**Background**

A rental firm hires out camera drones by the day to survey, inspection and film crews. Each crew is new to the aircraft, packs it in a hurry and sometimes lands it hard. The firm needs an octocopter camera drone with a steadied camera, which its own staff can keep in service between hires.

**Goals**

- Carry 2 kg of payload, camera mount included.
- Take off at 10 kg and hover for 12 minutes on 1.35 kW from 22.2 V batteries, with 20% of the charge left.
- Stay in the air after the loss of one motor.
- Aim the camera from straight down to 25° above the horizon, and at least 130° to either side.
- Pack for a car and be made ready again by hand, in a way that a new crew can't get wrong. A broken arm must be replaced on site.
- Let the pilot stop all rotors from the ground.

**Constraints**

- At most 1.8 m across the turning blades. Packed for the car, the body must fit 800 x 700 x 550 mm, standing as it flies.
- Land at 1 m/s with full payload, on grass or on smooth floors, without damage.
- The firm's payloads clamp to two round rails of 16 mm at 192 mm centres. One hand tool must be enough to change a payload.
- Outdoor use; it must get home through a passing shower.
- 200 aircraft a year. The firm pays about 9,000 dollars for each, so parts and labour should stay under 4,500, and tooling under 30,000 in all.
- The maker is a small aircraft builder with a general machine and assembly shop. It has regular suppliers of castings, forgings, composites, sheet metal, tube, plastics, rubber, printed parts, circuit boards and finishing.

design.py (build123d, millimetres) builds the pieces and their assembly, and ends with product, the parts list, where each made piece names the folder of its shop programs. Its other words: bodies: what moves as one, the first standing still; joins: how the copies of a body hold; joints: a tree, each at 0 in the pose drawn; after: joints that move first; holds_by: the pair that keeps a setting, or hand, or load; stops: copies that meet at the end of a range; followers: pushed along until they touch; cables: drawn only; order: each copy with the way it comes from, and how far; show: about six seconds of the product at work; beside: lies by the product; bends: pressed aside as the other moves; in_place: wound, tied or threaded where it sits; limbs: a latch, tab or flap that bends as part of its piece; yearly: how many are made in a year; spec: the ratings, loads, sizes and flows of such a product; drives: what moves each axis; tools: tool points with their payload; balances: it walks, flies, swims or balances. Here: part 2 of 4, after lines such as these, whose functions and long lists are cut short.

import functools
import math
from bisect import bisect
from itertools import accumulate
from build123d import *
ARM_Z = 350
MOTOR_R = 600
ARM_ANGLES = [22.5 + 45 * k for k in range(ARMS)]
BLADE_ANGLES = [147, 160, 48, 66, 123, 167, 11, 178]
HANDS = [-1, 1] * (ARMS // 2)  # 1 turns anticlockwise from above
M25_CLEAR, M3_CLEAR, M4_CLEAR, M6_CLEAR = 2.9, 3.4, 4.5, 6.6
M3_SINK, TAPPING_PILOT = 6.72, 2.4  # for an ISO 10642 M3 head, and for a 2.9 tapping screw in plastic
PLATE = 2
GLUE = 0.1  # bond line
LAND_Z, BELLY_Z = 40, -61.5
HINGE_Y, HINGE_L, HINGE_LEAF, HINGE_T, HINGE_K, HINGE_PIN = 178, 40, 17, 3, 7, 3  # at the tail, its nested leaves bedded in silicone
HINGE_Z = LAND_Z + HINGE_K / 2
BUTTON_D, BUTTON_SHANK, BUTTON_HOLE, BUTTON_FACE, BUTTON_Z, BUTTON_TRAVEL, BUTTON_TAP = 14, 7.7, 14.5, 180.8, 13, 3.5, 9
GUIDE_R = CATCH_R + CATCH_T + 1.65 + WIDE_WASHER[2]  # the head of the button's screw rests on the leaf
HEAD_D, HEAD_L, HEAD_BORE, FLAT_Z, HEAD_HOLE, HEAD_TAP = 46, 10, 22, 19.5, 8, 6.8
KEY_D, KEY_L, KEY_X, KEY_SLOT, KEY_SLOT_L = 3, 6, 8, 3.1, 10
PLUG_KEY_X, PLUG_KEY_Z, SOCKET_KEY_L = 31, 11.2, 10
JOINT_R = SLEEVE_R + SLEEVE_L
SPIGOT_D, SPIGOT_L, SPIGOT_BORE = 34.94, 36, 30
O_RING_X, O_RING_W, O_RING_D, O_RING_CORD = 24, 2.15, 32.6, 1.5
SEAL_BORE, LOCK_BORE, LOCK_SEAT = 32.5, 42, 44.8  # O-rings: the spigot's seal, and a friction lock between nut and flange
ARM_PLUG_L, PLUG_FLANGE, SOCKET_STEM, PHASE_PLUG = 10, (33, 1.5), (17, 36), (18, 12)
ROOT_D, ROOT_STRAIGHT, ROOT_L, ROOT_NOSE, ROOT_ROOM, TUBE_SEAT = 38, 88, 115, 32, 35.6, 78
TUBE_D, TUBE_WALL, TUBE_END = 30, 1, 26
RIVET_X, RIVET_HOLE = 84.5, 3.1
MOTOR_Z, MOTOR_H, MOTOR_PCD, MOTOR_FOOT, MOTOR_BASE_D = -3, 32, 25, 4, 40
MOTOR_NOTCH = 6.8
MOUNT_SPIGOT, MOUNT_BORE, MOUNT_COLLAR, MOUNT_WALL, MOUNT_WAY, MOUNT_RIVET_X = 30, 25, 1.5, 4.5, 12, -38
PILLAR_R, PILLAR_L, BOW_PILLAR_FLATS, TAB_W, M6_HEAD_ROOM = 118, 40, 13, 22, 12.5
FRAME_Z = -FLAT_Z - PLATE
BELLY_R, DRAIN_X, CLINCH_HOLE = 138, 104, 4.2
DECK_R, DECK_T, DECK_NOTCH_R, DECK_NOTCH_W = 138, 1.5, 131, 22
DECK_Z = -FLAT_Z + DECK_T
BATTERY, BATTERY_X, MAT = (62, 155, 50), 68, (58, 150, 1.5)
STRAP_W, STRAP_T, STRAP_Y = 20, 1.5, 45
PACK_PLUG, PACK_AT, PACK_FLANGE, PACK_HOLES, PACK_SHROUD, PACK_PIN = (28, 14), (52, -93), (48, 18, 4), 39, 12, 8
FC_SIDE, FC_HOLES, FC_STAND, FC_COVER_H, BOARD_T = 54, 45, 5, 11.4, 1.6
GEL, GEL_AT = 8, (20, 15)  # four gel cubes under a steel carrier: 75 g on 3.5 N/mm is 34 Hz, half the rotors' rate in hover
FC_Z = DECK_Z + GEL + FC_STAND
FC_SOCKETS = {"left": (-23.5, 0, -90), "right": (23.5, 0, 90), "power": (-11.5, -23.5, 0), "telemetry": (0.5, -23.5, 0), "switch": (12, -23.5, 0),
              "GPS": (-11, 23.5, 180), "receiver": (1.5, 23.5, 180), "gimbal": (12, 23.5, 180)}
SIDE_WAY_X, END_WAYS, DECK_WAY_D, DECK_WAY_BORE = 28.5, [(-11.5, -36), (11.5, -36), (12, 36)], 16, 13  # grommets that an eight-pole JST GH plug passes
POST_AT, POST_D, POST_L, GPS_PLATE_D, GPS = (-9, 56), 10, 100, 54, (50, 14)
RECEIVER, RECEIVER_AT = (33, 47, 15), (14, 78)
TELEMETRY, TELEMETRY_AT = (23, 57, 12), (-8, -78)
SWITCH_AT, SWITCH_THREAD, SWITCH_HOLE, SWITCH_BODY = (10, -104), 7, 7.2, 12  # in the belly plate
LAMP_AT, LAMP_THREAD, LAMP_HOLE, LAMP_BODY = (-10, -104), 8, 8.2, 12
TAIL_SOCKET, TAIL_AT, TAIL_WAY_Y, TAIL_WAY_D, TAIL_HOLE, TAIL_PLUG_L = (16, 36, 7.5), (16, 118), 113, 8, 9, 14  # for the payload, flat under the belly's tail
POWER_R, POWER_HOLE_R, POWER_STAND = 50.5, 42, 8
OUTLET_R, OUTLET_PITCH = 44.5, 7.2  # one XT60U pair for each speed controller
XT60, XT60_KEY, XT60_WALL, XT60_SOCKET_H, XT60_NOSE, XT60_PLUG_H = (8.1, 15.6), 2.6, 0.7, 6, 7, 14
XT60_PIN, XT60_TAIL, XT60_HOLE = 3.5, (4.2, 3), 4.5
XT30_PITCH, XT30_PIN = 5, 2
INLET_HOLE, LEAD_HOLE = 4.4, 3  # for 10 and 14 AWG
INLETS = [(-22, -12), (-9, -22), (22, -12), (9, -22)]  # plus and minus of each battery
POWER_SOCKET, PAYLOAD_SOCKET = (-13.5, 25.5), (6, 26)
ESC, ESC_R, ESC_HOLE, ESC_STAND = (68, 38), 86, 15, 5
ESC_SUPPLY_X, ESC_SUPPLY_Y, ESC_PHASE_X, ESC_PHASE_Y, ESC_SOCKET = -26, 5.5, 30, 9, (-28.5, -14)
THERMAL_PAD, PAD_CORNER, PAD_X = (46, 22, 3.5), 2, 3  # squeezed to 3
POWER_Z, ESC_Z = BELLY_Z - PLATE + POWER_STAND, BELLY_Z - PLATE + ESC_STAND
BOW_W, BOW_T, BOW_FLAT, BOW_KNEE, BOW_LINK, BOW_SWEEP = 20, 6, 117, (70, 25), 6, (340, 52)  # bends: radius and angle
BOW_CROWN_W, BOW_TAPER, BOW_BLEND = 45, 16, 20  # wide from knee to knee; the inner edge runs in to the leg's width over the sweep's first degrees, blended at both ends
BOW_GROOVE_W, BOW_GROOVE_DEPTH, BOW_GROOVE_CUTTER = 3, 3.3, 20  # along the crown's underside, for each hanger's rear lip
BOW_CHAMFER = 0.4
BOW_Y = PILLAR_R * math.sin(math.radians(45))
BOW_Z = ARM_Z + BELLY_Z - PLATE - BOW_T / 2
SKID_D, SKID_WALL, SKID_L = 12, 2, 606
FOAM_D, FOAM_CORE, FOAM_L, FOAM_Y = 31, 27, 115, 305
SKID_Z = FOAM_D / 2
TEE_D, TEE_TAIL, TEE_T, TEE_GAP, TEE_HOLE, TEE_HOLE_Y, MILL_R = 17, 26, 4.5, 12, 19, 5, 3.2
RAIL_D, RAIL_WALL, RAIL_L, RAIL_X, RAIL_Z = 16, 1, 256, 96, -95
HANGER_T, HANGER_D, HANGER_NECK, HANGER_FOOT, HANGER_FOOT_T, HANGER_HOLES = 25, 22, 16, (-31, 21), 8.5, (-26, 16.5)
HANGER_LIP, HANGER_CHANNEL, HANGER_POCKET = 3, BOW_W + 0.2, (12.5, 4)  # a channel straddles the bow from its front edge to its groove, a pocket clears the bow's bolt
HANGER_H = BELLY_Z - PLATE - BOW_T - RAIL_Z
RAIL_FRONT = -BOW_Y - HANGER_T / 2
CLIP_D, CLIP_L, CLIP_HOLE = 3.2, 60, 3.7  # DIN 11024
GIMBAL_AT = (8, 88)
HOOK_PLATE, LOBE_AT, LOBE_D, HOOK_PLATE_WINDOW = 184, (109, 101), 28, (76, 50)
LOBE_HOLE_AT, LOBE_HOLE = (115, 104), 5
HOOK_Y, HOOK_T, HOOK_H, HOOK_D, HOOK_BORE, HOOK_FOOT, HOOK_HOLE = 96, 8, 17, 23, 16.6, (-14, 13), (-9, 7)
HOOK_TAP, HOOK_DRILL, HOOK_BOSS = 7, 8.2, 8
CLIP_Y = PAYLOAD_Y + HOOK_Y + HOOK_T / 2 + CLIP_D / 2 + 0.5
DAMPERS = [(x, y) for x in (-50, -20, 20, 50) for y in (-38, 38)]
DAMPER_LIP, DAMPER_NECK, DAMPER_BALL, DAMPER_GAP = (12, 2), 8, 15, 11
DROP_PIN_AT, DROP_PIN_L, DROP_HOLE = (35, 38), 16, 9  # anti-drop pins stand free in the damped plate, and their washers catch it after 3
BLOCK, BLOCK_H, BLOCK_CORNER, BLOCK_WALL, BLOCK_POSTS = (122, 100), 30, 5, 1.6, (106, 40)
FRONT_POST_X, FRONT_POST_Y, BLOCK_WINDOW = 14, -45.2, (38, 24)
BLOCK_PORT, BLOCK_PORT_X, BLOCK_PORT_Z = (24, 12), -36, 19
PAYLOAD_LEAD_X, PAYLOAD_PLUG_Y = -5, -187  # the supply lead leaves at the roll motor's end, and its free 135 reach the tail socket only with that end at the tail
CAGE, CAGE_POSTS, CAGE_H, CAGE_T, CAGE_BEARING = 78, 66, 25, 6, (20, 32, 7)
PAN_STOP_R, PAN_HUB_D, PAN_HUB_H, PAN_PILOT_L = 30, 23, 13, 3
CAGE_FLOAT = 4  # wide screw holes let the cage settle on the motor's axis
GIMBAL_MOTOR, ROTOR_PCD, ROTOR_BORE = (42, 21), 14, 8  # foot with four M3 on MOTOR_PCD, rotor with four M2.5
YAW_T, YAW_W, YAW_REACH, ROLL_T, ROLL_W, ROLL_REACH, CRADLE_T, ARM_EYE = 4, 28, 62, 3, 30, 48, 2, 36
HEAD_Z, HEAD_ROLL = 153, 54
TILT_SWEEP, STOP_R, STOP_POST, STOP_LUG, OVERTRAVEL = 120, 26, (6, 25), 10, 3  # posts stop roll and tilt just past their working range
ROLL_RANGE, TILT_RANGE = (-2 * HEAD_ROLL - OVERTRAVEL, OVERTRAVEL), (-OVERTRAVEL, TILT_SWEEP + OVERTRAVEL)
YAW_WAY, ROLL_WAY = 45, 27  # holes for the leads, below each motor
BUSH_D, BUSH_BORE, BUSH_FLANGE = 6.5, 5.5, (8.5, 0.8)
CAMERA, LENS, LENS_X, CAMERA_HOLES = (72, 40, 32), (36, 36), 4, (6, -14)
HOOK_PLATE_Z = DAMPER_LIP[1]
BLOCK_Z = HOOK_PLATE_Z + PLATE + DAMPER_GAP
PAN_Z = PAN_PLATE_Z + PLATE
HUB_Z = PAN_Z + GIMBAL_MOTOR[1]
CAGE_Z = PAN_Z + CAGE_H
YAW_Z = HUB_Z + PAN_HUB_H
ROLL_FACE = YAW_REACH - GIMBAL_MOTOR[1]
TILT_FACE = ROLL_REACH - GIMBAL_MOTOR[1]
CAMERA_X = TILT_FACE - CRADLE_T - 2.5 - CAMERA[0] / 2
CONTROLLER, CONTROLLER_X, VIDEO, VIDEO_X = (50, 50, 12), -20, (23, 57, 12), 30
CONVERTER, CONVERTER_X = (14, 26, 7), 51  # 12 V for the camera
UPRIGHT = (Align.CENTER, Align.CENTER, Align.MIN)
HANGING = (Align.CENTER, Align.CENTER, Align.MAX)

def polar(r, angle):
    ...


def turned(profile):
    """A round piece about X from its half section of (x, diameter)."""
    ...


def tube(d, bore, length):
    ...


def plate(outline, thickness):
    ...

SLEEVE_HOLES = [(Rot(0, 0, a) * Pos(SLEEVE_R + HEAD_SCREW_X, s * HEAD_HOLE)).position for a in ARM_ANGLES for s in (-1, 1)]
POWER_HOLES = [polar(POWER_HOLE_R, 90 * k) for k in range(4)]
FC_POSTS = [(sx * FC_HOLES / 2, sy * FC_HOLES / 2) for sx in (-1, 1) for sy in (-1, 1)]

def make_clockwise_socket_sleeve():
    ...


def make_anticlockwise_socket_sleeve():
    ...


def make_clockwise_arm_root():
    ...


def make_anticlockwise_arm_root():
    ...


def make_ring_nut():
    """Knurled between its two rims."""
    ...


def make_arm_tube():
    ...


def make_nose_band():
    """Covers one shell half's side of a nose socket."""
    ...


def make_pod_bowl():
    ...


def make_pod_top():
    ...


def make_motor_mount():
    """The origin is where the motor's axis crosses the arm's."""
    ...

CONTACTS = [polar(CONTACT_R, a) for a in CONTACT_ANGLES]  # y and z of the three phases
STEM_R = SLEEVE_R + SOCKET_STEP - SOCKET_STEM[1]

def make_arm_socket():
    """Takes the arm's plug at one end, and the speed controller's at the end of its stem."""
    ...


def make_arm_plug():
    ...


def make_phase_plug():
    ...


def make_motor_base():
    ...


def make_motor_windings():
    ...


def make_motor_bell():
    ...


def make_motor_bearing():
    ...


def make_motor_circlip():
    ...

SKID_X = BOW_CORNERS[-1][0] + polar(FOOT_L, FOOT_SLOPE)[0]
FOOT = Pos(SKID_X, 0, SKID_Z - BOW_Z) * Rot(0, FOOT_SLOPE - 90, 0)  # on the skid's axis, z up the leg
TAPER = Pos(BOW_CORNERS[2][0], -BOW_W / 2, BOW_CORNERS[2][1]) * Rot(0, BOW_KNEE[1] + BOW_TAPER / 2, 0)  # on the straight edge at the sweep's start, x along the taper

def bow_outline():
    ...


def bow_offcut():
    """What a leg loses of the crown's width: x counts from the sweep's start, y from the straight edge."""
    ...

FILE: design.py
def make_leg_bow():
    """A leaf spring with one straight edge. Bolts and feet lie on y = 0, and the crown widens toward +y, the aircraft's middle."""
    offcut = bow_offcut()
    with BuildPart() as bow:
        extrude(Plane.XZ.offset(BOW_W / 2) * bow_outline(), amount=BOW_CROWN_W, dir=(0, 1, 0))
        taper = extrude(TAPER * offcut, amount=BOW_Z, both=True, mode=Mode.SUBTRACT)
        mirror(taper, about=Plane.YZ, mode=Mode.SUBTRACT)
        chamfer(bow.faces().filter_by(lambda f: abs(f.normal_at().Y) < 0.01).edges().filter_by(Axis.Y, reverse=True), BOW_CHAMFER)
        with BuildSketch(Plane.XZ.offset(-BOW_W / 2)):
            with Locations(*[(s * (RAIL_X + sum(HANGER_FOOT) / 2), BOW_GROOVE_DEPTH - (BOW_T + BOW_GROOVE_CUTTER) / 2) for s in (-1, 1)]):
                SlotCenterToCenter(HANGER_FOOT[1] - HANGER_FOOT[0], BOW_GROOVE_CUTTER)
        extrude(amount=-BOW_GROOVE_W, mode=Mode.SUBTRACT)
        with PolarLocations(0, 2):
            with Locations((BOW_Y, 0, 0)):
                Cylinder(M6_CLEAR / 2, 2 * BOW_T, mode=Mode.SUBTRACT)
            with Locations(*[(RAIL_X + x, 0, 0) for x in HANGER_HOLES]):  # tapped M4
                Cylinder(2, 2 * BOW_T, mode=Mode.SUBTRACT)
            with Locations(*[FOOT * Pos(0, s * TEE_HOLE_Y, TEE_HOLE) for s in (-1, 1)]):
                Cylinder(M3_CLEAR / 2, 2 * BOW_T, rotation=(0, 90, 0), mode=Mode.SUBTRACT)
    return bow.part


def tee_outline():
    with BuildSketch() as outline:
        Circle(TEE_D / 2)
        with Locations((-BOW_T / 2, 0)):
            Rectangle(TEE_T, TEE_TAIL, align=(Align.MAX, Align.MIN))
        fillet(outline.vertices().filter_by(lambda v: 1 < v.Y < TEE_D), MILL_R)
        fillet(outline.vertices().group_by(Axis.Y)[-1], 1)
    return outline.sketch


def make_skid_tee():
    with BuildPart() as tee:
        extrude(tee_outline(), amount=BOW_W)
        Hole(SKID_D / 2 + GLUE)
        with Locations(*[(0, TEE_HOLE, BOW_W / 2 + s * TEE_HOLE_Y) for s in (-1, 1)]):
            Cylinder(1.5, TEE_D, rotation=(0, 90, 0), mode=Mode.SUBTRACT)
    return tee.part


def make_skid():
    return tube(SKID_D, SKID_D - 2 * SKID_WALL, SKID_L)


def make_skid_cushion():
    return tube(FOAM_CORE, SKID_D, FOAM_L)


def make_skid_sleeve():
    return tube(FOAM_D, FOAM_CORE, FOAM_L)


def make_payload_rail():
    with BuildPart() as rail:
        add(tube(RAIL_D, RAIL_D - 2 * RAIL_WALL, RAIL_L))
        with Locations(Plane.XZ.offset(RAIL_D / 2)):
            with Locations((HANGER_T / 2, 0)):
                Hole(RIVET_HOLE / 2, RAIL_D / 2)
            with Locations((CLIP_Y - RAIL_FRONT, 0)):
                Hole(CLIP_HOLE / 2, RAIL_D)
    return rail.part


def hanger_outline():
    """The origin is on the rail's axis, and x points outward."""
    under = HANGER_H - HANGER_FOOT_T
    with BuildSketch() as outline:
        Circle(HANGER_D / 2)
        Rectangle(HANGER_NECK, HANGER_H, align=(Align.CENTER, Align.MIN))
        with Locations((HANGER_FOOT[0], under)):
            Rectangle(HANGER_FOOT[1] - HANGER_FOOT[0], HANGER_FOOT_T + HANGER_LIP, align=(Align.MIN, Align.MIN))
        fillet(outline.vertices().filter_by(lambda v: abs(abs(v.X) - HANGER_NECK / 2) < 0.01), MILL_R)
    return outline.sketch


def make_rail_hanger():
    with BuildPart() as hanger:
        extrude(hanger_outline(), amount=HANGER_T)
        Hole(RAIL_D / 2 + GLUE)
        with Locations(Plane((0, HANGER_H, HANGER_T / 2), x_dir=(1, 0, 0), z_dir=(0, 1, 0))):
            Box(4 * HANGER_T, HANGER_CHANNEL, HANGER_LIP, align=UPRIGHT, mode=Mode.SUBTRACT)
            with Locations((BOW_Y - RAIL_X, 0)):
                Hole(HANGER_POCKET[0] / 2, HANGER_POCKET[1])
            with Locations(*[(x, 0) for x in HANGER_HOLES]):
                Hole(M4_CLEAR / 2, HANGER_FOOT_T)
        with Locations((0, 0, HANGER_T / 2)):
            Cylinder(RIVET_HOLE / 2, HANGER_D, rotation=(0, 90, 0), align=UPRIGHT, mode=Mode.SUBTRACT)
    return hanger.part


def make_rail_clip():
    """R-clip: the rail runs along Z, and the straight leg lies along X."""
    grip, loop, bend, y = (RAIL_D + CLIP_D) / 2 + 0.05, 2.4 * CLIP_D, 2 * CLIP_D, 3.2 * CLIP_D
    x = math.sqrt((grip + bend) ** 2 - y ** 2)
    back = -x - math.sqrt((bend + loop) ** 2 - (y - loop) ** 2)
    on_loop, on_rail, tip = loop / (loop + bend), grip / (grip + bend), CLIP_L + back - loop - CLIP_D / 2
    with BuildPart() as clip:
        with BuildLine() as wire:
            run = Line((tip, 0), (back, 0))
            for end in ((back - on_loop * (x + back), loop + on_loop * (y - loop)), (-on_rail * x, on_rail * y), (on_rail * x, on_rail * y), (x + 0.77 * bend, y - 0.64 * bend)):
                run = TangentArc(run @ 1, end, tangent=run % 1)
        with BuildSketch(Plane.YZ.offset(tip)):
            Circle(CLIP_D / 2)
        sweep(path=wire.line)
    return clip.part


# ---------------------------------------------------------------- Boards and avionics

OUTLETS = [(Rot(0, 0, a) * Pos(OUTLET_R, s * OUTLET_PITCH / 2)).position for a in ARM_ANGLES for s in (1, -1)]  # plus and minus of each motor
ESC_PADS = [(ESC_SUPPLY_X, s * ESC_SUPPLY_Y) for s in (1, -1)] + [(ESC_PHASE_X, n * ESC_PHASE_Y) for n in (-1, 0, 1)]


def board(outline, screws, *wire_holes):
    with BuildPart() as card:
        extrude(outline, amount=BOARD_T)
        for places, d in ((screws, 3.2), *wire_holes):
            with Locations(*places):
                Hole(d / 2)
    return card.part


def make_power_board():
    with BuildSketch() as outline:
        Circle(POWER_R)
    return board(outline.sketch, POWER_HOLES, (INLETS, INLET_HOLE), (OUTLETS, XT60_HOLE))


def make_speed_controller():
    with BuildSketch() as outline:
        RectangleRounded(*ESC, 2)
    return board(outline.sketch, [(0, s * ESC_HOLE) for s in (-1, 1)], (ESC_PADS, LEAD_HOLE))


def make_flight_controller():
    with BuildSketch() as outline:
        RectangleRounded(FC_SIDE, FC_SIDE, 2)
    return board(outline.sketch, FC_POSTS)


def make_thermal_pad():
    with BuildSketch() as outline:
        RectangleRounded(*THERMAL_PAD[:2], PAD_CORNER)
    return plate(outline.sketch, THERMAL_PAD[2])


def make_flight_controller_cover():
    """Stands on the board's four corners and shields the barometer; the plugs go in under its skirt."""
    with BuildPart() as cover:
        with BuildSketch(Plane.XY.offset(5.5)):
            RectangleRounded(FC_SIDE, FC_SIDE, 4.5)
        extrude(amount=FC_COVER_H - 5.5)
        offset(amount=-1.5, openings=cover.faces().sort_by(Axis.Z)[0])
        with Locations(*FC_POSTS):
            Cylinder(3.4, FC_COVER_H, align=UPRIGHT)
            Hole(M3_CLEAR / 2)
    return cover.part


def make_controller_carrier():
    with BuildSketch() as outline:
        RectangleRounded(FC_SIDE + 2, FC_SIDE + 2, 3)
        with Locations(*FC_POSTS):
            Circle(CLINCH_HOLE / 2, mode=Mode.SUBTRACT)
    return plate(outline.sketch, PLATE)


def make_damping_mount():
    with BuildPart() as cube:
        Box(GEL, GEL, GEL, align=UPRIGHT)
    return cube.part


def cased(size, corner=2):
    with BuildPart() as case:
        Box(*size, align=UPRIGHT)
        fillet(case.edges().filter_by(Axis.Z), corner)
        chamfer(case.edges().group_by(Axis.Z)[-1], 0.6)
    return case.part


def radio(size, aerials, length):
    with BuildPart() as unit:
        add(cased(size))
        with Locations(*[(x, y, size[2]) for x, y in aerials]):
            Cylinder(3, 8, align=UPRIGHT)
            Cylinder(1.8, length, align=UPRIGHT)
    return unit.part


def make_battery():
    with BuildPart() as pack:
        Box(*BATTERY, align=UPRIGHT)
        fillet(pack.edges(), 3)
    return pack.part


def make_battery_strap():
    """A loop round the pack and through the deck."""
    high = BATTERY[2] + MAT[2] + DECK_T
    with BuildPart() as strap:
        with BuildSketch(Plane.XZ):
            with Locations((0, high / 2 - DECK_T)):
                RectangleRounded(BATTERY[0] + 2 * STRAP_T, high + 2 * STRAP_T, 2.5)
                RectangleRounded(BATTERY[0], high, 1, mode=Mode.SUBTRACT)
        extrude(amount=STRAP_W / 2, both=True)
    return strap.part


PACK_NOSE = (PACK_PLUG[0] - 3, PACK_PLUG[1] - 3, 9)


def make_battery_socket():
    """Its flange lies on the deck, and its pins stand inside a shroud."""
    with BuildPart() as socket:
        with BuildSketch():
            RectangleRounded(*PACK_FLANGE[:2], 3)
            with GridLocations(PACK_HOLES, 0, 2, 1):
                Circle(M3_CLEAR / 2, mode=Mode.SUBTRACT)
        extrude(amount=PACK_FLANGE[2])
        with BuildSketch(Plane.XY.offset(PACK_SHROUD)):
            RectangleRounded(*PACK_PLUG, 2)
        extrude(amount=-PACK_SHROUD - 7)
        with Locations((0, 0, PACK_SHROUD - PACK_NOSE[2])):
            Box(*PACK_NOSE, align=UPRIGHT, mode=Mode.SUBTRACT)
            with GridLocations(PACK_NOSE[0] / 2, 0, 2, 1):
                Cylinder(PACK_PIN / 2, PACK_NOSE[2] - 1.5, align=UPRIGHT)
    return socket.part


def make_battery_plug():
    with BuildPart() as plug:
        add(cased((*PACK_PLUG, 18)))
        Box(*[size - 0.2 for size in PACK_NOSE], align=HANGING)
        with GridLocations(PACK_NOSE[0] / 2, 0, 2, 1):
            Hole(PACK_PIN / 2, PACK_NOSE[2])
    return plug.part


def xt60_outline(inset=0):
    """The two cut corners at the minus pole let it mate one way only."""
    with BuildSketch() as outline:
        Rectangle(*XT60)
        chamfer(outline.vertices().group_by(Axis.Y)[0], XT60_KEY)
        if inset:
            offset(amount=-inset, kind=Kind.INTERSECTION)
    return outline.sketch


def make_supply_socket():
    """Upright XT60U, soldered in the power board."""
    with BuildPart() as socket:
        extrude(xt60_outline(), amount=XT60_SOCKET_H)
        extrude(xt60_outline(XT60_WALL + 0.1), amount=XT60_SOCKET_H + XT60_NOSE)
        with GridLocations(0, OUTLET_PITCH, 1, 2):
            Cylinder(XT60_TAIL[0] / 2, XT60_TAIL[1], align=HANGING)
        with Locations((0, 0, XT60_SOCKET_H + XT60_NOSE)), GridLocations(0, OUTLET_PITCH, 1, 2):
            Hole(XT60_PIN / 2, XT60_NOSE)
    return socket.part


def make_supply_plug():
    """Its shroud goes over the socket's nose."""
    with BuildPart() as plug:
        extrude(xt60_outline(), amount=XT60_PLUG_H)
        extrude(xt60_outline(XT60_WALL), amount=XT60_NOSE + 0.5, mode=Mode.SUBTRACT)
        with Locations((0, 0, 1)), GridLocations(0, OUTLET_PITCH, 1, 2):
            Cylinder(XT60_PIN / 2, XT60_NOSE, align=UPRIGHT)
        chamfer(plug.edges().filter_by(GeomType.CIRCLE).group_by(Axis.Z)[0], 0.5)
    return plug.part


TAIL_NOSE, TAIL_TAP = (13, 7, 5), 5


def make_payload_socket():
    """Hangs under the belly plate with its mouth toward the tail; its leads leave through a boss in the plate."""
    with BuildPart() as socket:
        Box(*TAIL_SOCKET, align=HANGING)
        fillet(socket.edges().filter_by(Axis.Z), 1)
        with Locations((0, TAIL_SOCKET[1] / 2, -TAIL_SOCKET[2] / 2)):
            Box(*TAIL_NOSE, align=(Align.CENTER, Align.MAX, Align.CENTER), mode=Mode.SUBTRACT)
        with Locations(Plane((0, TAIL_SOCKET[1] / 2 - TAIL_NOSE[1], -TAIL_SOCKET[2] / 2), x_dir=(1, 0, 0), z_dir=(0, 1, 0))), GridLocations(XT30_PITCH, 0, 2, 1):
            Cylinder(XT30_PIN / 2, TAIL_NOSE[1] - 1, align=UPRIGHT)
        with Locations((0, TAIL_WAY_Y - TAIL_AT[1])):
            Cylinder(TAIL_WAY_D / 2 - 0.2, PLATE + 1, align=UPRIGHT)
            with GridLocations(0, 2 * TAIL_HOLE, 1, 2):
                Hole(1.5, TAIL_TAP)
    return socket.part


def make_payload_plug():
    with BuildPart() as plug:
        Box(TAIL_SOCKET[0], TAIL_PLUG_L, TAIL_SOCKET[2], align=(Align.CENTER, Align.MIN, Align.CENTER))
        fillet(plug.edges().filter_by(Axis.Y), 1)
        Box(*[size - 0.2 for size in TAIL_NOSE], align=(Align.CENTER, Align.MAX, Align.CENTER))
        with Locations(Plane.XZ.offset(TAIL_NOSE[1])), GridLocations(XT30_PITCH, 0, 2, 1):
            Hole(XT30_PIN / 2, TAIL_NOSE[1])
    return plug.part


POST_TAP = 10


def make_gps_post():
    with BuildPart() as post:
        add(turned([(0, 0), (0, POST_D - 0.6), (0.3, POST_D), (POST_L - 0.3, POST_D), (POST_L, POST_D - 0.6), (POST_L, 0)]))
        with Locations(Plane.YZ.offset(POST_L), Plane.ZY):
            Hole(2, POST_TAP)
            Hole(1.65, POST_TAP + 1.5)
    return post.part


def make_gps_plate():
    with BuildSketch() as outline:
        Circle(GPS_PLATE_D / 2)
        Circle(M4_CLEAR / 2, mode=Mode.SUBTRACT)
    return plate(outline.sketch, DECK_T)


def make_gps_receiver():
    with BuildPart() as puck:
        Cylinder(GPS[0] / 2, GPS[1], align=UPRIGHT)
        fillet(puck.edges().group_by(Axis.Z)[-1], 6)
        Cylinder(5, 3, align=UPRIGHT, mode=Mode.SUBTRACT)
    return puck.part


def make_arming_switch():
    with BuildPart() as switch:
        with Locations((0, 0, -PLATE)):
            Cylinder(4.75, SWITCH_BODY, align=HANGING)
            Cylinder(SWITCH_THREAD / 2, PLATE + 4, align=UPRIGHT)
        Cylinder(2, 8, align=UPRIGHT)
    return switch.part


def make_status_lamp():
    with BuildPart() as lamp:
        Cylinder(LAMP_THREAD / 2 + 1, 2, align=UPRIGHT)
        Cylinder(2.5, 6, align=UPRIGHT)
        fillet(lamp.edges().group_by(Axis.Z)[-1], 2)
        Cylinder(LAMP_THREAD / 2, PLATE + LAMP_BODY, align=HANGING)
    return lamp.part


def hex_nut(thread, flats, high):
    with BuildPart() as nut:
        with BuildSketch():
            RegularPolygon(flats / 2, 6, major_radius=False)
        extrude(amount=high)
        Hole(thread / 2)
    return nut.part


def grommet(hole, bore, panel, lip):
    with BuildPart() as ring:
        with Locations((0, 0, lip / 2), (0, 0, -panel - lip / 2)):
            Cylinder(hole / 2 + lip, lip)
        fillet(ring.edges(), 0.4 * lip)
        Cylinder(hole / 2, panel, align=HANGING)
        Hole(bore / 2)
    return ring.part


def make_anti_slip_mat():
    with BuildSketch() as outline:
        RectangleRounded(*MAT[:2], 5)
    return plate(outline.sketch, MAT[2])


def make_rail_cap():
    bore = RAIL_D - 2 * RAIL_WALL
    ribs = [corner for x in (2, 4.5, 7) for corner in ((x, bore - 1), (x, bore + 0.4), (x + 0.6, bore + 0.4), (x + 1.5, bore - 1))]
    with BuildPart() as cap:
        add(turned([(-2, 0), (-2, RAIL_D - 1.5), (-1.2, RAIL_D), (0, RAIL_D), (0, bore - 1), *ribs, (10, bore - 1), (10, bore - 3), (0, bore - 3), (0, 0)]))
    return cap.part


# ---------------------------------------------------------------- Gimbal

CORNERS = [(sx, sy) for sx in (-1, 1) for sy in (-1, 1)]
BLOCK_HOLES = [(sx * BLOCK_POSTS[0] / 2, sy * BLOCK_POSTS[1] / 2) for sx, sy in CORNERS] + [(s * FRONT_POST_X, FRONT_POST_Y) for s in (-1, 1)]
CAGE_HOLES = [(sx * CAGE_POSTS / 2, sy * CAGE_POSTS / 2) for sx, sy in CORNERS] + [(s * FRONT_POST_X, -CAGE_POSTS / 2) for s in (-1, 1)]
HOOK_HOLES = [(sx * (RAIL_X + x), sy * HOOK_Y) for sx, sy in CORNERS for x in HOOK_HOLE]
DROP_PINS = [(sx * DROP_PIN_AT[0], sy * DROP_PIN_AT[1]) for sx, sy in CORNERS]
STATOR_HOLES = [polar(MOTOR_PCD / 2, 45 + 90 * k) for k in range(4)]
ROTOR_HOLES = [polar(ROTOR_PCD / 2, 45 + 90 * k) for k in range(4)]


def make_hook_plate():
    with BuildSketch() as outline:
        Rectangle(HOOK_PLATE, HOOK_PLATE)
        for sx, sy in CORNERS:
            SlotCenterPoint((sx * (LOBE_AT[0] - 16), sy * (LOBE_AT[1] - 8)), (sx * LOBE_AT[0], sy * LOBE_AT[1]), LOBE_D)
        fillet(outline.vertices().filter_by(lambda v: HOOK_PLATE / 2 in (round(abs(v.X), 3), round(abs(v.Y), 3))), 10)
        RectangleRounded(*HOOK_PLATE_WINDOW, 8, mode=Mode.SUBTRACT)
        with Locations(*DAMPERS):
            Circle(DAMPER_NECK / 2, mode=Mode.SUBTRACT)
        with Locations(*HOOK_HOLES, *DROP_PINS):
            Circle(M3_CLEAR / 2, mode=Mode.SUBTRACT)
        with GridLocations(2 * LOBE_HOLE_AT[0], 2 * LOBE_HOLE_AT[1], 2, 2):
            Circle(LOBE_HOLE / 2, mode=Mode.SUBTRACT)
    return plate(outline.sketch, PLATE)


def hook_outline():
    """A claw round the rail, open toward the middle; the origin is on the rail's axis."""
    with BuildSketch() as outline:
        Circle(HOOK_D / 2)
        with Locations((HOOK_FOOT[0], -HOOK_H)):
            Rectangle(HOOK_FOOT[1] - HOOK_FOOT[0], HOOK_H, align=(Align.MIN, Align.MIN))
        RectangleRounded(HOOK_FOOT[1], HOOK_BOSS, 1, align=(Align.MIN, Align.CENTER))
        Circle(HOOK_BORE / 2, mode=Mode.SUBTRACT)
        with Locations((-4, -4)):
            Rectangle(HOOK_D, HOOK_D, align=(Align.MAX, Align.MIN), mode=Mode.SUBTRACT)
        fillet(outline.vertices().filter_by(lambda v: v.X < -1 and v.Y > -5), 1)
    return outline.sketch


def make_rail_hook():
    with BuildPart() as hook:
        extrude(hook_outline(), amount=HOOK_T)
        with Locations(*[Plane((x, -HOOK_H, HOOK_T / 2), z_dir=(0, -1, 0)) for x in HOOK_HOLE]):
            Hole(1.5, HOOK_TAP)
            Hole(1.25, HOOK_DRILL)
        with Locations(Plane((HOOK_FOOT[1], 0, HOOK_T / 2), z_dir=(1, 0, 0))):  # for the set screw
            Hole(2, HOOK_FOOT[1])
    return hook.part


def make_damper_ball():
    lip_d, lip = DAMPER_LIP
    height = 2 * lip + 2 * PLATE + DAMPER_GAP
    with BuildPart() as ball:
        with Locations((0, 0, height / 2)):
            Sphere(DAMPER_BALL / 2)
            Box(DAMPER_BALL + 1, DAMPER_BALL + 1, DAMPER_GAP, mode=Mode.INTERSECT)
            Cylinder(DAMPER_NECK / 2, height)
        with Locations((0, 0, lip / 2), (0, 0, height - lip / 2)):
            Cylinder(lip_d / 2, lip)
        Hole(2.5)
    return ball.part


def make_damped_plate():
    with BuildSketch() as outline:
        RectangleRounded(*BLOCK, BLOCK_CORNER)
        with Locations((CONTROLLER_X, 0)):
            RectangleRounded(32, 32, 5, mode=Mode.SUBTRACT)
        with Locations(*DAMPERS):
            Circle(DAMPER_NECK / 2, mode=Mode.SUBTRACT)
        with Locations(*DROP_PINS):
            Circle(DROP_HOLE / 2, mode=Mode.SUBTRACT)
        with Locations(*BLOCK_HOLES):
            Circle(M3_CLEAR / 2, mode=Mode.SUBTRACT)
    return plate(outline.sketch, PLATE)


def make_gimbal_case():
    with BuildPart() as case:
        with BuildSketch():
            RectangleRounded(*BLOCK, BLOCK_CORNER)
            RectangleRounded(*[s - 2 * BLOCK_WALL for s in BLOCK], BLOCK_CORNER - BLOCK_WALL, mode=Mode.SUBTRACT)
            with Locations(*[(x + math.copysign(1, x), y) for x, y in BLOCK_HOLES[:4]]):
                RectangleRounded(12, 10, 3)
            with Locations(*BLOCK_HOLES[:4]):
                Circle(3.25, mode=Mode.SUBTRACT)
        extrude(amount=BLOCK_H)
        with BuildSketch(Plane.XZ):  # port for the video, servo and bench leads
            with Locations((BLOCK_PORT_X, BLOCK_PORT_Z)):
                SlotOverall(*BLOCK_PORT)
        extrude(amount=BLOCK[1] / 2 + 1, mode=Mode.SUBTRACT)
        with BuildSketch(Plane.XZ):  # cooling window, by which the supply lead leaves
            with Locations((0, BLOCK_H / 2)):
                RectangleRounded(*BLOCK_WINDOW, 2)
        extrude(amount=BLOCK[1] / 2, mode=Mode.SUBTRACT)
    return case.part


def make_pan_plate():
    with BuildSketch() as outline:
        RectangleRounded(*BLOCK, BLOCK_CORNER)
        Circle(BUSH_D / 2, mode=Mode.SUBTRACT)
        with Locations(*BLOCK_HOLES, *CAGE_HOLES, *STATOR_HOLES):
            Circle(M3_CLEAR / 2, mode=Mode.SUBTRACT)
        with GridLocations(0, 64, 1, 2):
            SlotOverall(18, 9, mode=Mode.SUBTRACT)
    return plate(outline.sketch, PLATE)


CAGE_SLOT, CAGE_SLOT_AT, CAGE_SHOULDER = (44, 14), 28, 1
CAGE_SEAT = CAGE_BEARING[1] - 0.02  # N7, for a 6804 bearing


def cage_outline():
    with BuildSketch() as outline:
        RectangleRounded(CAGE, CAGE, 6)
    return outline.sketch


def make_cage_plate():
    """The bearing's seat opens toward the motor: in flight the head hangs by the hub's flange on the bearing, and the bearing on this plate's shoulder."""
    with BuildPart() as cage:
        extrude(cage_outline(), amount=CAGE_T)
        with BuildSketch():
            with GridLocations(2 * CAGE_SLOT_AT, 0, 2, 1):
                SlotOverall(*CAGE_SLOT, rotation=90)
        extrude(amount=CAGE_T, mode=Mode.SUBTRACT)
        with Locations((0, 0, CAGE_T)):
            CounterBoreHole(CAGE_BEARING[1] / 2 - 1.5, CAGE_SEAT / 2, CAGE_T - CAGE_SHOULDER)
        with Locations(*CAGE_HOLES):
            Hole(CAGE_FLOAT / 2)
        with Locations((0, PAN_STOP_R)):
            Hole(KEY_D / 2)
    return cage.part


PAN_BEARING_Z = CAGE_Z + CAGE_T - CAGE_SHOULDER - CAGE_BEARING[2]
HUB_SHOULDER, HUB_PILOT_D = PAN_BEARING_Z - HUB_Z, ROTOR_BORE - 0.03
HUB_OUTSIDE = [(PAN_HUB_H, CAGE_BEARING[0] - 1), (PAN_HUB_H - 0.5, CAGE_BEARING[0]), (HUB_SHOULDER, CAGE_BEARING[0]), (HUB_SHOULDER, PAN_HUB_D), (0, PAN_HUB_D)]
HUB_PILOT = [(0, HUB_PILOT_D), (0.3 - PAN_PILOT_L, HUB_PILOT_D), (-PAN_PILOT_L, HUB_PILOT_D - 0.6)]


def make_pan_hub():
    """Its pilot centres it, and with it the cage, in the rotor's bore."""
    with BuildPart() as hub:
        add(turned(HUB_OUTSIDE + HUB_PILOT + [(-PAN_PILOT_L, BUSH_BORE), (PAN_HUB_H, BUSH_BORE)]))
        with Locations(Plane.YZ), Locations(*ROTOR_HOLES):
            Hole(M25_CLEAR / 2)
    return hub.part


def bracket_radius(thick):
    return thick if thick < 3 else 1.25 * thick


def bracket_eye(thick, width, rise):
    return max(width, min(ARM_EYE, 2 * (rise - 3 * thick)))


def angle_bracket(thick, width, reach, rise, tail, foot_holes, eye_holes, horn=0, lugs=()):
    """A strip with one bend. Its foot lies on z = 0 from -tail to the bend; its eye stands with its inner face at x = reach and its axis at z = rise.
    A horn of the given width on the foot's end meets a stop post, and lugs on the eye carry such posts."""
    with BuildPart() as bracket:
        with BuildSketch(Plane.XZ):
            with BuildLine() as middle:
                FilletPolyline((-tail, thick / 2), (reach + thick / 2, thick / 2), (reach + thick / 2, rise), radius=bracket_radius(thick) + thick / 2)
            trace(middle.line, line_width=thick)
        extrude(amount=width / 2, both=True)
        with BuildSketch():
            with Locations((-tail, 0)):
                Circle(width / 2)
            if horn:
                SlotCenterPoint((-STOP_R / 2, 0), (-STOP_R, 0), horn)
        extrude(amount=thick)
        with BuildSketch(Plane.YZ.offset(reach)):
            with Locations((0, rise)):
                Circle(bracket_eye(thick, width, rise) / 2)
            for y, z in lugs:
                SlotCenterPoint((y / 2, rise + z / 2), (y, rise + z), STOP_LUG)
        extrude(amount=thick)
        for x, y, d in foot_holes:
            with Locations((x, y, thick)):
                Hole(d / 2, thick)
        for y, z, d in eye_holes:
            with Locations(Plane.YZ.offset(reach + thick)), Locations((y, rise + z)):
                Hole(d / 2, thick)
    return bracket.part


ON_ROTOR = [(0, 0, BUSH_D), *[(x, y, M25_CLEAR) for x, y in ROTOR_HOLES]]
ON_STATOR = [(0, 0, BUSH_D), *[(x, y, M3_CLEAR) for x, y in STATOR_HOLES]]
STOP_SIDE = math.degrees(math.asin((ROLL_W + STOP_POST[0]) / 2 / STOP_R))  # from the middle of the roll arm or the cradle to a post that its edge touches

ROLL_POST = polar(STOP_R, 180 - HEAD_ROLL - ROLL_RANGE[0] + STOP_SIDE)  # on the yaw arm: the roll arm's edge meets it at one end, its horn at the other
ROLL_HORN = 2 * polar(STOP_R, 180 + ROLL_RANGE[0] - ROLL_RANGE[1] - STOP_SIDE)[1] - STOP_POST[0]
TILT_POSTS = [polar(STOP_R, angle - 90) for angle in (TILT_RANGE[0] - STOP_SIDE, TILT_RANGE[1] + STOP_SIDE)]  # on the roll arm: the cradle's edges meet them
YAW_ARM = (YAW_T, YAW_W, YAW_REACH, HEAD_Z - YAW_Z, 0, ON_ROTOR, [*ON_STATOR, (0, -YAW_WAY, BUSH_D), (*ROLL_POST, M3_CLEAR)])
ROLL_ARM = (ROLL_T, ROLL_W, ROLL_REACH, ROLL_FACE, 0, ON_ROTOR, [*ON_STATOR, (0, -ROLL_WAY, BUSH_D), *[(*p, M3_CLEAR) for p in TILT_POSTS]], ROLL_HORN, TILT_POSTS)
CRADLE = (CRADLE_T, ROLL_W, TILT_FACE - CRADLE_T, CAMERA[1] / 2 + CRADLE_T, -CAMERA_HOLES[1], [(x, 0, M3_CLEAR) for x in CAMERA_HOLES], ON_ROTOR)


def make_yaw_arm():
    return angle_bracket(*YAW_ARM)


def make_roll_arm():
    return angle_bracket(*ROLL_ARM)


def make_camera_cradle():
    return angle_bracket(*CRADLE)


GIMBAL_BEARING, GIMBAL_BEARING_Z, GIMBAL_FOOT = (10, 15, 4), (1, 12), 5.5


def make_gimbal_motor_stator():
    d, top = GIMBAL_MOTOR[0], GIMBAL_BEARING_Z[1] + GIMBAL_BEARING[2]
    with BuildPart() as stator:
        Cylinder(d / 2, GIMBAL_FOOT, align=UPRIGHT)  # foot, with the encoder
        Cylinder(d / 2 - 3.5, top - 0.3, align=UPRIGHT)
        with Locations((0, 0, GIMBAL_FOOT + 0.5)), PolarLocations(d / 2 - 5, 12):
            Box(8, 1.4, top, align=UPRIGHT, mode=Mode.SUBTRACT)
        Hole(GIMBAL_BEARING[1] / 2 - 1)
        Cylinder(GIMBAL_BEARING[1] / 2, GIMBAL_BEARING_Z[0] + GIMBAL_BEARING[2], align=UPRIGHT, mode=Mode.SUBTRACT)
        with Locations((0, 0, top)):
            Hole(GIMBAL_BEARING[1] / 2, GIMBAL_BEARING[2])
        with Locations(*STATOR_HOLES):
            Cylinder(1.5, 5, align=UPRIGHT, mode=Mode.SUBTRACT)
    return stator.part


def make_gimbal_motor_rotor():
    (d, high), top = GIMBAL_MOTOR, GIMBAL_BEARING_Z[1] + GIMBAL_BEARING[2]
    with BuildPart() as rotor:
        with Locations((0, 0, high)):
            Cylinder(d / 2, high - GIMBAL_FOOT - 0.5, align=HANGING)
        chamfer(rotor.edges().group_by(Axis.Z)[-1], 1)
        Cylinder(d / 2 - 3.2, top + 0.3, align=UPRIGHT, mode=Mode.SUBTRACT)
        with Locations((0, 0, high)):
            Cylinder(GIMBAL_BEARING[0] / 2, high - 0.5, align=HANGING)
            Cylinder(GIMBAL_BEARING[0] / 2 + 0.9, high - top, align=HANGING)
            Hole(ROTOR_BORE / 2)
            with Locations(*ROTOR_HOLES):
                Hole(1.25, high - top - 0.3)
    return rotor.part


def make_camera():
    """The lens points along z, and the foot with two M3 holes faces +y."""
    with BuildPart() as camera:
        with Locations((CAMERA_X, 0, 0)):
            Box(*CAMERA)
        fillet(camera.edges(), 2.5)
        with Locations((LENS_X, 0, CAMERA[2] / 2 - 1)):
            Cylinder(LENS[0] / 2 - 2, 10, align=UPRIGHT)
        with Locations((LENS_X, 0, CAMERA[2] / 2 + LENS[1])):
            Cylinder(LENS[0] / 2, LENS[1] - 6, align=HANGING)
            Cone(LENS[0] / 2 - 6, LENS[0] / 2 - 2, 3, align=HANGING, mode=Mode.SUBTRACT)
        with Locations(*[Plane((x, CAMERA[1] / 2, 0), z_dir=(0, 1, 0)) for x in CAMERA_HOLES]):
            Hole(1.5, 6)
    return camera.part


def cable_bush(length):
    with BuildPart() as bush:
        Cylinder(BUSH_FLANGE[0] / 2, BUSH_FLANGE[1], align=UPRIGHT)
        Cylinder((BUSH_D - GLUE) / 2, length, align=HANGING)
        Hole(BUSH_BORE / 2)
    return bush.part


def bush_places(bracket, way):
    """On top of an arm's foot, and outside its eye at the motor's axis and below the motor."""
    thick, _, reach, rise = bracket[:4]
    return [Pos(0, 0, thick), *[Pos(reach + thick, 0, z) * Rot(0, 90, 0) for z in (rise, rise - way)]]


def post_place(bracket, y, z):
    """On the inner face of an arm's eye, pointing inward."""
    _, _, reach, rise = bracket[:4]
    return Pos(reach, y, rise + z) * Rot(0, -90, 0)


def make_video_plug():
    """RCA plug."""
    return turned([(0, 0), (0, 5), (10, 6.5), (14, 10), (30, 10), (30, 8.3), (36, 8.3), (36, 3.2), (42, 3.2), (42, 0)])


# ---------------------------------------------------------------- Standard parts

def hex_socket(across, top, depth):
    with BuildPart() as socket:
        with BuildSketch(Plane.XY.offset(top)):
            RegularPolygon(across / 2, 6, major_radius=False)
        extrude(amount=-depth)
    return socket.part


@functools.cache
def button_screw(d, length):
    """ISO 7380."""
    head, high, key = {2.5: (4.7, 1.4, 1.5), 3: (5.7, 1.65, 2), 4: (7.6, 2.2, 2.5), 6: (10.5, 3.3, 4)}[d]
    with BuildPart() as screw:
        with BuildSketch(Plane.XZ):
            with BuildLine():
                Polyline((0.5 * d, high), (0, high), (0, -length), (0.38 * d, -length), (d / 2, 0.12 * d - length), (d / 2, 0), (head / 2, 0), (head / 2, 0.15 * high))
                RadiusArc((head / 2, 0.15 * high), (0.5 * d, high), -d)
            make_face()
        revolve(axis=Axis.Z)
        add(hex_socket(key, high, 0.6 * high), mode=Mode.SUBTRACT)
    return screw.part


def countersunk_screw(length):
    """ISO 10642 M3."""
    with BuildPart() as screw:
        Cone(1.5, M3_SINK / 2, M3_SINK / 2 - 1.5, align=HANGING)
        Cylinder(1.5, length, align=HANGING)
        add(hex_socket(2, 0, 1.2), mode=Mode.SUBTRACT)
    return screw.part


def tapping_screw():
    """Pan head 2.9 x 13."""
    with BuildPart() as screw:
        Cylinder(2.75, 2.4, align=UPRIGHT)
        fillet(screw.edges().group_by(Axis.Z)[-1], 1)
        Cylinder(1.45, 10.7, align=HANGING)
        with Locations((0, 0, -10.7)):
            Cone(0.3, 1.45, 2.3, align=HANGING)
        with Locations((0, 0, 2.4)), PolarLocations(0, 2, 0, 180):
            Box(3, 0.7, 1.4, align=HANGING, mode=Mode.SUBTRACT)
    return screw.part


def make_set_screw():
    """M4 x 5, standing on its nylon tip."""
    with BuildPart() as screw:
        Cylinder(1, 1, align=UPRIGHT)
        with Locations((0, 0, 1)):
            Cylinder(2, 4, align=UPRIGHT)
        add(hex_socket(2, 5, 1.5), mode=Mode.SUBTRACT)
    return screw.part


def make_clinch_nut():
    with BuildPart() as nut:
        Cylinder(3.15, 1.5, align=UPRIGHT)
        Cylinder(CLINCH_HOLE / 2, 0.9, align=HANGING)
        Hole(1.5)
    return nut.part


def dowel(length):
    with BuildPart() as pin:
        Cylinder(KEY_D / 2, length, align=UPRIGHT)
        chamfer(pin.edges().filter_by(GeomType.CIRCLE), 0.3)
    return pin.part


def spacer(d, bore, length):
    with BuildPart() as sleeve:
        Cylinder(d / 2, length, align=UPRIGHT)
        Hole(bore / 2)
    return sleeve.part


PILLAR_TAP = 12


def standoff(thread, flats):
    with BuildPart() as pillar:
        with BuildSketch():
            RegularPolygon(flats / 2, 6, major_radius=False)
        extrude(amount=PILLAR_L)
        Cylinder(thread / 2, PILLAR_TAP, align=UPRIGHT, mode=Mode.SUBTRACT)
        with Locations((0, 0, PILLAR_L)):
            Hole(thread / 2, PILLAR_TAP)
    return pillar.part


def o_ring(bore):
    with BuildPart() as ring:
        Torus((bore + O_RING_CORD) / 2, O_RING_CORD / 2)
    return ring.part


def blind_rivet(grip):
    with BuildPart() as rivet:
        with BuildSketch(Plane.XZ):
            with BuildLine():
                Polyline((1, 1.3), (1, 0.4), (0, 0.4), (0, -grip - 3), (1.6, -grip - 3), (2.15, -grip - 1.2), (1.5, -grip), (1.5, 0), (3.15, 0), (3.15, 0.45))
                RadiusArc((3.15, 0.45), (1, 1.3), -5)
            make_face()
        revolve(axis=Axis.Z)
    return rivet.part


# ---------------------------------------------------------------- Places

DOWN = Rot(180, 0, 0)
AIR = Pos(0, 0, ARM_Z)
SPOKES = [AIR * Rot(0, 0, a) for a in ARM_ANGLES]
KEYED = [s * Rot(90 + 90 * hand, 0, 0) for s, hand in zip(SPOKES, HANDS)]  # z toward the key
NOSE = AIR * Rot(0, 0, -90)
BUTTON = NOSE * Pos(GUIDE_R, 0, BUTTON_Z)
PODS = [s * Pos(MOTOR_R, 0, 0) for s in SPOKES]
MOTORS = [p * Pos(0, 0, MOTOR_Z) * Rot(0, 0, 45) for p in PODS]
ROTORS = [p * Pos(0, 0, MOTOR_Z) * Rot(0, 0, blade - arm) for p, blade, arm in zip(PODS, BLADE_ANGLES, ARM_ANGLES)]
SLEEVE_SCREWS = [AIR * Pos(p) * face for face in (Pos(0, 0, FLAT_Z + PLATE), Pos(0, 0, FRAME_Z) * DOWN) for p in SLEEVE_HOLES]
BELLY = AIR * Pos(0, 0, BELLY_Z - PLATE)
DECK = AIR * Pos(0, 0, DECK_Z)
SIDES = [Rot(0, 0, 0), Rot(0, 0, 180)]
FEET = [Pos(0, 0, BOW_Z) * side * Pos(0, s * BOW_Y, 0) * FOOT for side in SIDES for s in (-1, 1)]
FOAMS = [side * Pos(SKID_X, y, SKID_Z) * Rot(0, 0, 90) for side in SIDES for y in (-FOAM_Y, FOAM_Y - FOAM_L)]
HANGERS = [AIR * Pos(0, -BOW_Y) * side * Pos(RAIL_X, 0, RAIL_Z) for side in SIDES]
RAILS = [AIR * Pos(s * RAIL_X, RAIL_FRONT, RAIL_Z) * Rot(0, 0, 90) * Rot(90 - 90 * s, 0, 0) for s in (1, -1)]
HINGE = AIR * Pos(0, HINGE_Y, HINGE_Z)
STAND = Pos(*GIMBAL_AT, 0)
TAIL_PLUG = STAND * Pos(PAYLOAD_LEAD_X, PAYLOAD_PLUG_Y, TAIL_SOCKET[2] / 2)  # lies on the floor until the gimbal hangs on its rails
HEAD = STAND * Pos(0, 0, HEAD_Z) * Rot(0, HEAD_ROLL, 0) * Rot(0, 0, 180)  # x along the tilt axis, y toward the roll motor, z along the lens
YAW = STAND * Pos(0, 0, YAW_Z) * Rot(0, 0, -90)
ROLL = HEAD * Pos(0, ROLL_FACE, 0) * Rot(90, 0, 0)
HOOKS = [STAND * side * Pos(RAIL_X, s * HOOK_Y, HOOK_PLATE_Z + PLATE + HOOK_H) for side in SIDES for s in (-1, 1)]
STOP_POSTS = [(YAW * post_place(YAW_ARM, *ROLL_POST), YAW_T), *[(ROLL * post_place(ROLL_ARM, *p), ROLL_T) for p in TILT_POSTS]]
GIMBAL_STATORS = [STAND * Pos(0, 0, PAN_Z), STAND * Pos(0, -YAW_REACH, HEAD_Z) * Rot(-90, 0, 0), HEAD * Pos(ROLL_REACH, 0, 0) * Rot(0, -90, 0)]
GIMBAL_ROTORS = [GIMBAL_STATORS[0], HEAD * Pos(0, YAW_REACH, 0) * Rot(90, 0, 0), GIMBAL_STATORS[2]]
VIDEO_PLUG = STAND * Pos(6, -BLOCK[1] / 2 - 9, HOOK_PLATE_Z + PLATE + 5)
SERVO_PLUG, BENCH_PLUG = (8, 14, 2.8), (6, 14, 4)
SERVO_PLUGS = [STAND * Pos(x, y, 0) * Rot(0, 0, a) for x, y, a in ((-72, -131, 25), (-58, -146, 10), (-46, -120, 35))]
BENCH_PLUG_AT = STAND * Pos(10, -124, 0)


def at(place, *point):
    return list((place * Pos(*point)).position)


def lead(d, colour, corners):
    """A cable through corners (body, point), each rounded to a little over three diameters."""
    points, through = [Vector(p) for _, p in corners], []
    ways = [(b - a).normalized() for a, b in zip(points, points[1:])]
    through.append([corners[0][0], list(points[0]), list(ways[0])])
    for k in range(1, len(points) - 1):
        back = 3.1 * d * math.tan(math.radians(ways[k - 1].get_angle(ways[k]) / 2))
        for way, sign in ((ways[k - 1], -1), (ways[k], 1)):
            spot = points[k] + way * sign * back
            if (spot - Vector(through[-1][1])).dot(way) > 1:
                through.append([corners[k][0], list(spot), list(way)])
    if (points[-1] - Vector(through[-1][1])).dot(ways[-1]) < 1:
        through.pop()
    through.append([corners[-1][0], list(points[-1]), list(ways[-1])])
    return {"d": d, "finish": f"{colour} rubber", "through": through}


def pair(d, colour, corners, apart):
    """A coloured lead and a black one, side by side."""
    shifted = lambda s: [(body, [v + s * a / 2 for v, a in zip(point, apart)]) for body, point in corners]
    return [lead(d, colour, shifted(1)), lead(d, "black", shifted(-1))]


def on(body, place, *points):
    return [(body, at(place, *p)) for p in points]


def aircraft_cables():
    esc_top, power_top, fc_plug = ESC_Z + BOARD_T, POWER_Z + BOARD_T, FC_Z + BOARD_T + 2.1
    edge, under, socket_h, arch = FC_SIDE / 2, -29, 4.3, -23.5
    cables = []
    for k, spoke in enumerate(SPOKES):
        for (y, z), n, colour in zip(sorted((-HANDS[k] * y, -HANDS[k] * z) for y, z in CONTACTS), (-1, 0, 1), ("red", "yellow", "black")):
            x = ESC_R + ESC_PHASE_X
            cables.append(lead(2.8, colour, on("frame", spoke, (x, n * ESC_PHASE_Y, esc_top), (x, n * ESC_PHASE_Y, -44), (DECK_NOTCH_R, y, -29), (DECK_NOTCH_R, y, z), (STEM_R - PHASE_PLUG[1], y, z))))
            x, low = MOTOR_R - MOTOR_BASE_D / 2 + math.sqrt(MOTOR_NOTCH ** 2 - 9 * n * n), MOTOR_Z + MOTOR_FOOT / 2
            cables.append(lead(2.8, colour, on("frame", spoke, (JOINT_R - SPIGOT_L + ARM_PLUG_L, y, z), (MOTOR_R - 80, y, z), (MOTOR_R - 45, 3 * n, low), (x, 3 * n, low))))
        for s, colour in ((1, "red"), (-1, "black")):
            x, y = ESC_R + ESC_SUPPLY_X, s * OUTLET_PITCH / 2
            cables.append(lead(3.2, colour, on("frame", spoke, (OUTLET_R, y, power_top + XT60_SOCKET_H + XT60_PLUG_H), (OUTLET_R, y, arch), (x + 6, s * ESC_SUPPLY_Y, arch), (x, s * ESC_SUPPLY_Y, esc_top))))
        side = 1 if k in (0, 1, 6, 7) else -1
        y = round(polar(1.7, ARM_ANGLES[k])[1], 1)
        x, way = ESC_R + ESC_SOCKET[0], side * (SIDE_WAY_X + 3)
        cables += pair(0.9, "white", on("frame", AIR, (side * edge, y, fc_plug), (way, y, fc_plug), (way, y, under))
                       + on("frame", spoke, (OUTLET_R - XT60[0], -OUTLET_PITCH, under), (x, ESC_SOCKET[1], under), (x, ESC_SOCKET[1], esc_top + socket_h)), (0.9, 0, 0.9))
    for s, inlets in ((-1, INLETS[:2]), (1, INLETS[2:])):
        for n, inlet, colour in zip((1, -1), inlets, ("red", "black")):
            x, y, run = s * (PACK_AT[0] + n * PACK_NOSE[0] / 4), PACK_AT[1], power_top + 14.4
            round_arch = [(s * 5, -72, run), (s * 5, -40, run)] * (n < 0)
            cables.append(lead(4.6, colour, on("frame", DECK, (x, -BATTERY[1] / 2, 45), (x, y, 45), (x, y, PACK_SHROUD + 18))))
            cables.append(lead(4.6, colour, on("frame", AIR, (x, y, DECK_Z - 7), (x, y, run), *round_arch, (*inlet, run), (*inlet, POWER_Z))))
    x = {name: place[0] for name, place in FC_SOCKETS.items()}
    gps_z = DECK_Z + POST_L + DECK_T + 4
    cables += [
        *pair(1.4, "red", on("frame", AIR, (x["power"], -edge, fc_plug), (*END_WAYS[0], fc_plug), (*END_WAYS[0], under), (*POWER_SOCKET, under), (*POWER_SOCKET, power_top + socket_h)), (2.5, 0, 0)),
        *pair(1.4, "red", on("frame", AIR, (x["telemetry"], -edge, fc_plug), (x["telemetry"], -edge - 5, fc_plug), (x["telemetry"], -edge - 17, DECK_Z + 7),
                             (x["telemetry"], TELEMETRY_AT[1] + TELEMETRY[1] / 2, DECK_Z + 7)), (1.5, 0, 0)),
        *[cable for colour, dx, end, high in (("red", 1.3, SWITCH_AT, SWITCH_BODY), ("green", -1.3, LAMP_AT, LAMP_BODY))
          for cable in pair(1.2, colour, on("frame", AIR, (x["switch"] + dx, -edge, fc_plug), *[(END_WAYS[1][0] + dx, END_WAYS[1][1], z) for z in (fc_plug, -32)],
                                            (dx, -50, -32), (*end, -32), (*end, BELLY_Z + high)), (1.3, 0, 0))],
        *pair(1.4, "red", on("frame", AIR, (x["receiver"], edge, fc_plug), (x["receiver"], edge + 6, fc_plug), (x["receiver"], edge + 20, DECK_Z + 9),
                             (x["receiver"], RECEIVER_AT[1] - RECEIVER[1] / 2, DECK_Z + 9)), (1.5, 0, 0)),
        *pair(1.6, "red", on("frame", AIR, (x["GPS"], edge, fc_plug), (x["GPS"], POST_AT[1] - 7, fc_plug), (POST_AT[0], POST_AT[1] - 7, gps_z - 14), (POST_AT[0], POST_AT[1] - 38, gps_z - 14),
                             (POST_AT[0], POST_AT[1] - 38, gps_z), (POST_AT[0], POST_AT[1] - GPS[0] / 2, gps_z)), (1.7, 0, 0)),
    ]
    port = BLOCK_Z + PLATE + BLOCK_PORT_Z
    supply = lambda pole: [(PAYLOAD_SOCKET[0] + pole, PAYLOAD_SOCKET[1], z) for z in (power_top + 7, -35)] + [(3 + pole, 50, -35)]
    for d, dx, start in ((1.8, -2, supply(-1.25)), (1.8, 0, supply(1.25)),
                         (2, 2, [(x["gimbal"], edge, fc_plug), (*END_WAYS[2], fc_plug), (*END_WAYS[2], -32), (4, 50, -32)])):  # payload leads
        px, boss = PAYLOAD_LEAD_X + dx, (TAIL_AT[0] + dx, TAIL_WAY_Y)
        cables.append(lead(d, "black", on("frame", AIR, *start, (*boss, start[-1][2]), (*boss, BELLY_Z + 1))))
        cables.append(lead(d, "black", on("frame", TAIL_PLUG, (dx, TAIL_PLUG_L, 0), (dx, TAIL_PLUG_L + 43, 0))
                           + on("frame", STAND, (px, -95, port), (px, -45, port), (px, -33, port - 9), (px, -CONTROLLER[1] / 2, port - 9))))
    return cables


def gimbal_cables():
    top, run, port = BLOCK_Z + PLATE + CONTROLLER[2], YAW_Z + YAW_T + 7, BLOCK_Z + PLATE + BLOCK_PORT_Z
    outside, way, foot = -YAW_REACH - YAW_T - 6, HEAD_Z - YAW_WAY, GIMBAL_FOOT / 2
    through_pan = lambda x, y, start=0: on("frame", STAND, (x, y, top + start)) + on("gimbal pan", STAND, (x, y, run + y), (x, -30, run + y))
    to_roll_arm = lambda x, y, start=0: (through_pan(x, y, start) + on("gimbal pan", STAND, (x, -52, way + y), (x, outside + y, way + y), (x, outside + y, HEAD_Z - y))
                                         + on("gimbal roll", HEAD, (0, inner, x)))
    to_camera = lambda x, y, start=0: (to_roll_arm(x, y, start) + on("gimbal roll", HEAD, (20, inner, x), (38, ROLL_WAY, x), (ROLL_REACH + ROLL_T + 6, ROLL_WAY, x), (ROLL_REACH + ROLL_T + 6, 0, x))
                                       + on("gimbal tilt", HEAD, (CAMERA_X + CAMERA[0] / 2, 0, x)))
    inner, low = ROLL_FACE - ROLL_T - 6, BLOCK_Z + PLATE + CONVERTER[2]
    cables = [
        *[lead(1.6, "black", on("frame", STAND, (s * 4 - 6, 18, top), (s * 4 - 6, 18, top + 7), (s * 4, 32, top + 9), (s * 4, 32, PAN_Z + 5), (s * 20, 45, PAN_Z + 2), (s * 63, 45, PAN_Z + 2),
                                (s * 50, 34, PAN_Z + 22), (s * 38, 0, PAN_Z + foot), (s * GIMBAL_MOTOR[0] / 2, 0, PAN_Z + foot))) for s in (-1, 1)],
        *pair(1.1, "dark grey", through_pan(0, 1.5) + on("gimbal pan", STAND, (-7, foot - YAW_REACH, run + 22), (-5, foot - YAW_REACH, HEAD_Z - GIMBAL_MOTOR[0] / 2 + 0.6)), (1.2, 0, 0)),
        *pair(1, "dark grey", to_roll_arm(0, -1.4) + on("gimbal roll", HEAD, (20, inner, 4), (ROLL_REACH - foot, inner, 4), (ROLL_REACH - foot, GIMBAL_MOTOR[0] / 2 - 0.4, 4)), (0.6, 0.6, 0.6)),
        *pair(1, "grey", to_camera(-1.3, 0), (0.6, 0.6, 0.6)),
        *pair(1, "red", on("frame", STAND, (CONVERTER_X, 0, low), (CONVERTER_X, 0, top + 7)) + to_camera(1.3, 0, 7), (0.6, 0.6, 0.6)),
        *pair(1.2, "red", on("frame", STAND, (0, 10, top), (0, 10, top + 6), (CONVERTER_X, 10, top + 6), (CONVERTER_X, 10, low)), (0, 1.3, 0)),
        *pair(1.2, "grey", on("gimbal tilt", HEAD, (-1, 0, -CAMERA[2] / 2 - 2), (6, 0, -CAMERA[2] / 2 - 2), (14, 0, -CAMERA[2] / 2)), (0, 1.3, 0)),
        *pair(1.8, "yellow", on("frame", STAND, (CONTROLLER_X + CONTROLLER[0] / 2, -10, top - 5), (VIDEO_X - VIDEO[0] / 2, -10, top - 5)), (0, 2, 0)),
    ]
    x0, front = BLOCK_PORT_X, -BLOCK[1] / 2
    out = lambda x, z=0: on("frame", STAND, (x, -CONTROLLER[1] / 2, top - 3), (x, front + 18, top - 3), (x, front + 6, port + z), (x, front - 8, port + z))
    cables.append(lead(2, "black", out(x0 + 8) + on("frame", VIDEO_PLUG, (-16, 0, 0), (0, 0, 0))))
    for x, colour in ((1, "red"), (3, "black")):
        cables.append(lead(1.6, colour, out(x0 + x) + on("frame", BENCH_PLUG_AT, (x - 6, 34, 12), (x - 2, 16, 2), (x - 2, BENCH_PLUG[1] / 2, 2))))
    for k, (plug, colour) in enumerate(zip(SERVO_PLUGS, ("orange", "blue", "grey"))):
        cables.append(lead(1.8, colour, out(x0 - 7 + 2.4 * k, 1) + on("frame", STAND, (-78 + 6 * k, front - 12, port + 14 - 3 * k), (-90 + 13 * k, -94, 16))
                           + on("frame", plug, (0, 17, 1.4 + 5 * (k != 1)), (0, SERVO_PLUG[1] / 2, 1.4))))
    return cables


if __name__ == "__main__":
    m3x6, m3x8, m3x10, m4x10, m25x6 = (button_screw(*size) for size in ((3, 6), (3, 8), (3, 10), (4, 10), (2.5, 6)))
    socket, plug, nut, arm, band = make_arm_socket(), make_arm_plug(), make_ring_nut(), make_arm_tube(), make_nose_band()
    sleeves, roots = (make_clockwise_socket_sleeve(), make_anticlockwise_socket_sleeve()), (make_clockwise_arm_root(), make_anticlockwise_arm_root())
    key, seal, bowl, top, motor_mount, tapping = dowel(KEY_L), o_ring(SEAL_BORE), make_pod_bowl(), make_pod_top(), make_motor_mount(), tapping_screw()
    root_rivet, mount_rivet, rail_rivet = (blind_rivet(grip) for grip in ((ROOT_D - TUBE_D) / 2 + TUBE_WALL, (TUBE_D - MOUNT_BORE) / 2, (HANGER_D - RAIL_D) / 2 + RAIL_WALL))
    socket_key, phase_plug, supply_socket, supply_plug = dowel(SOCKET_KEY_L), make_phase_plug(), make_supply_socket(), make_supply_plug()
    base, windings, bell, bearing, circlip = make_motor_base(), make_motor_windings(), make_motor_bell(), make_motor_bearing(), make_motor_circlip()
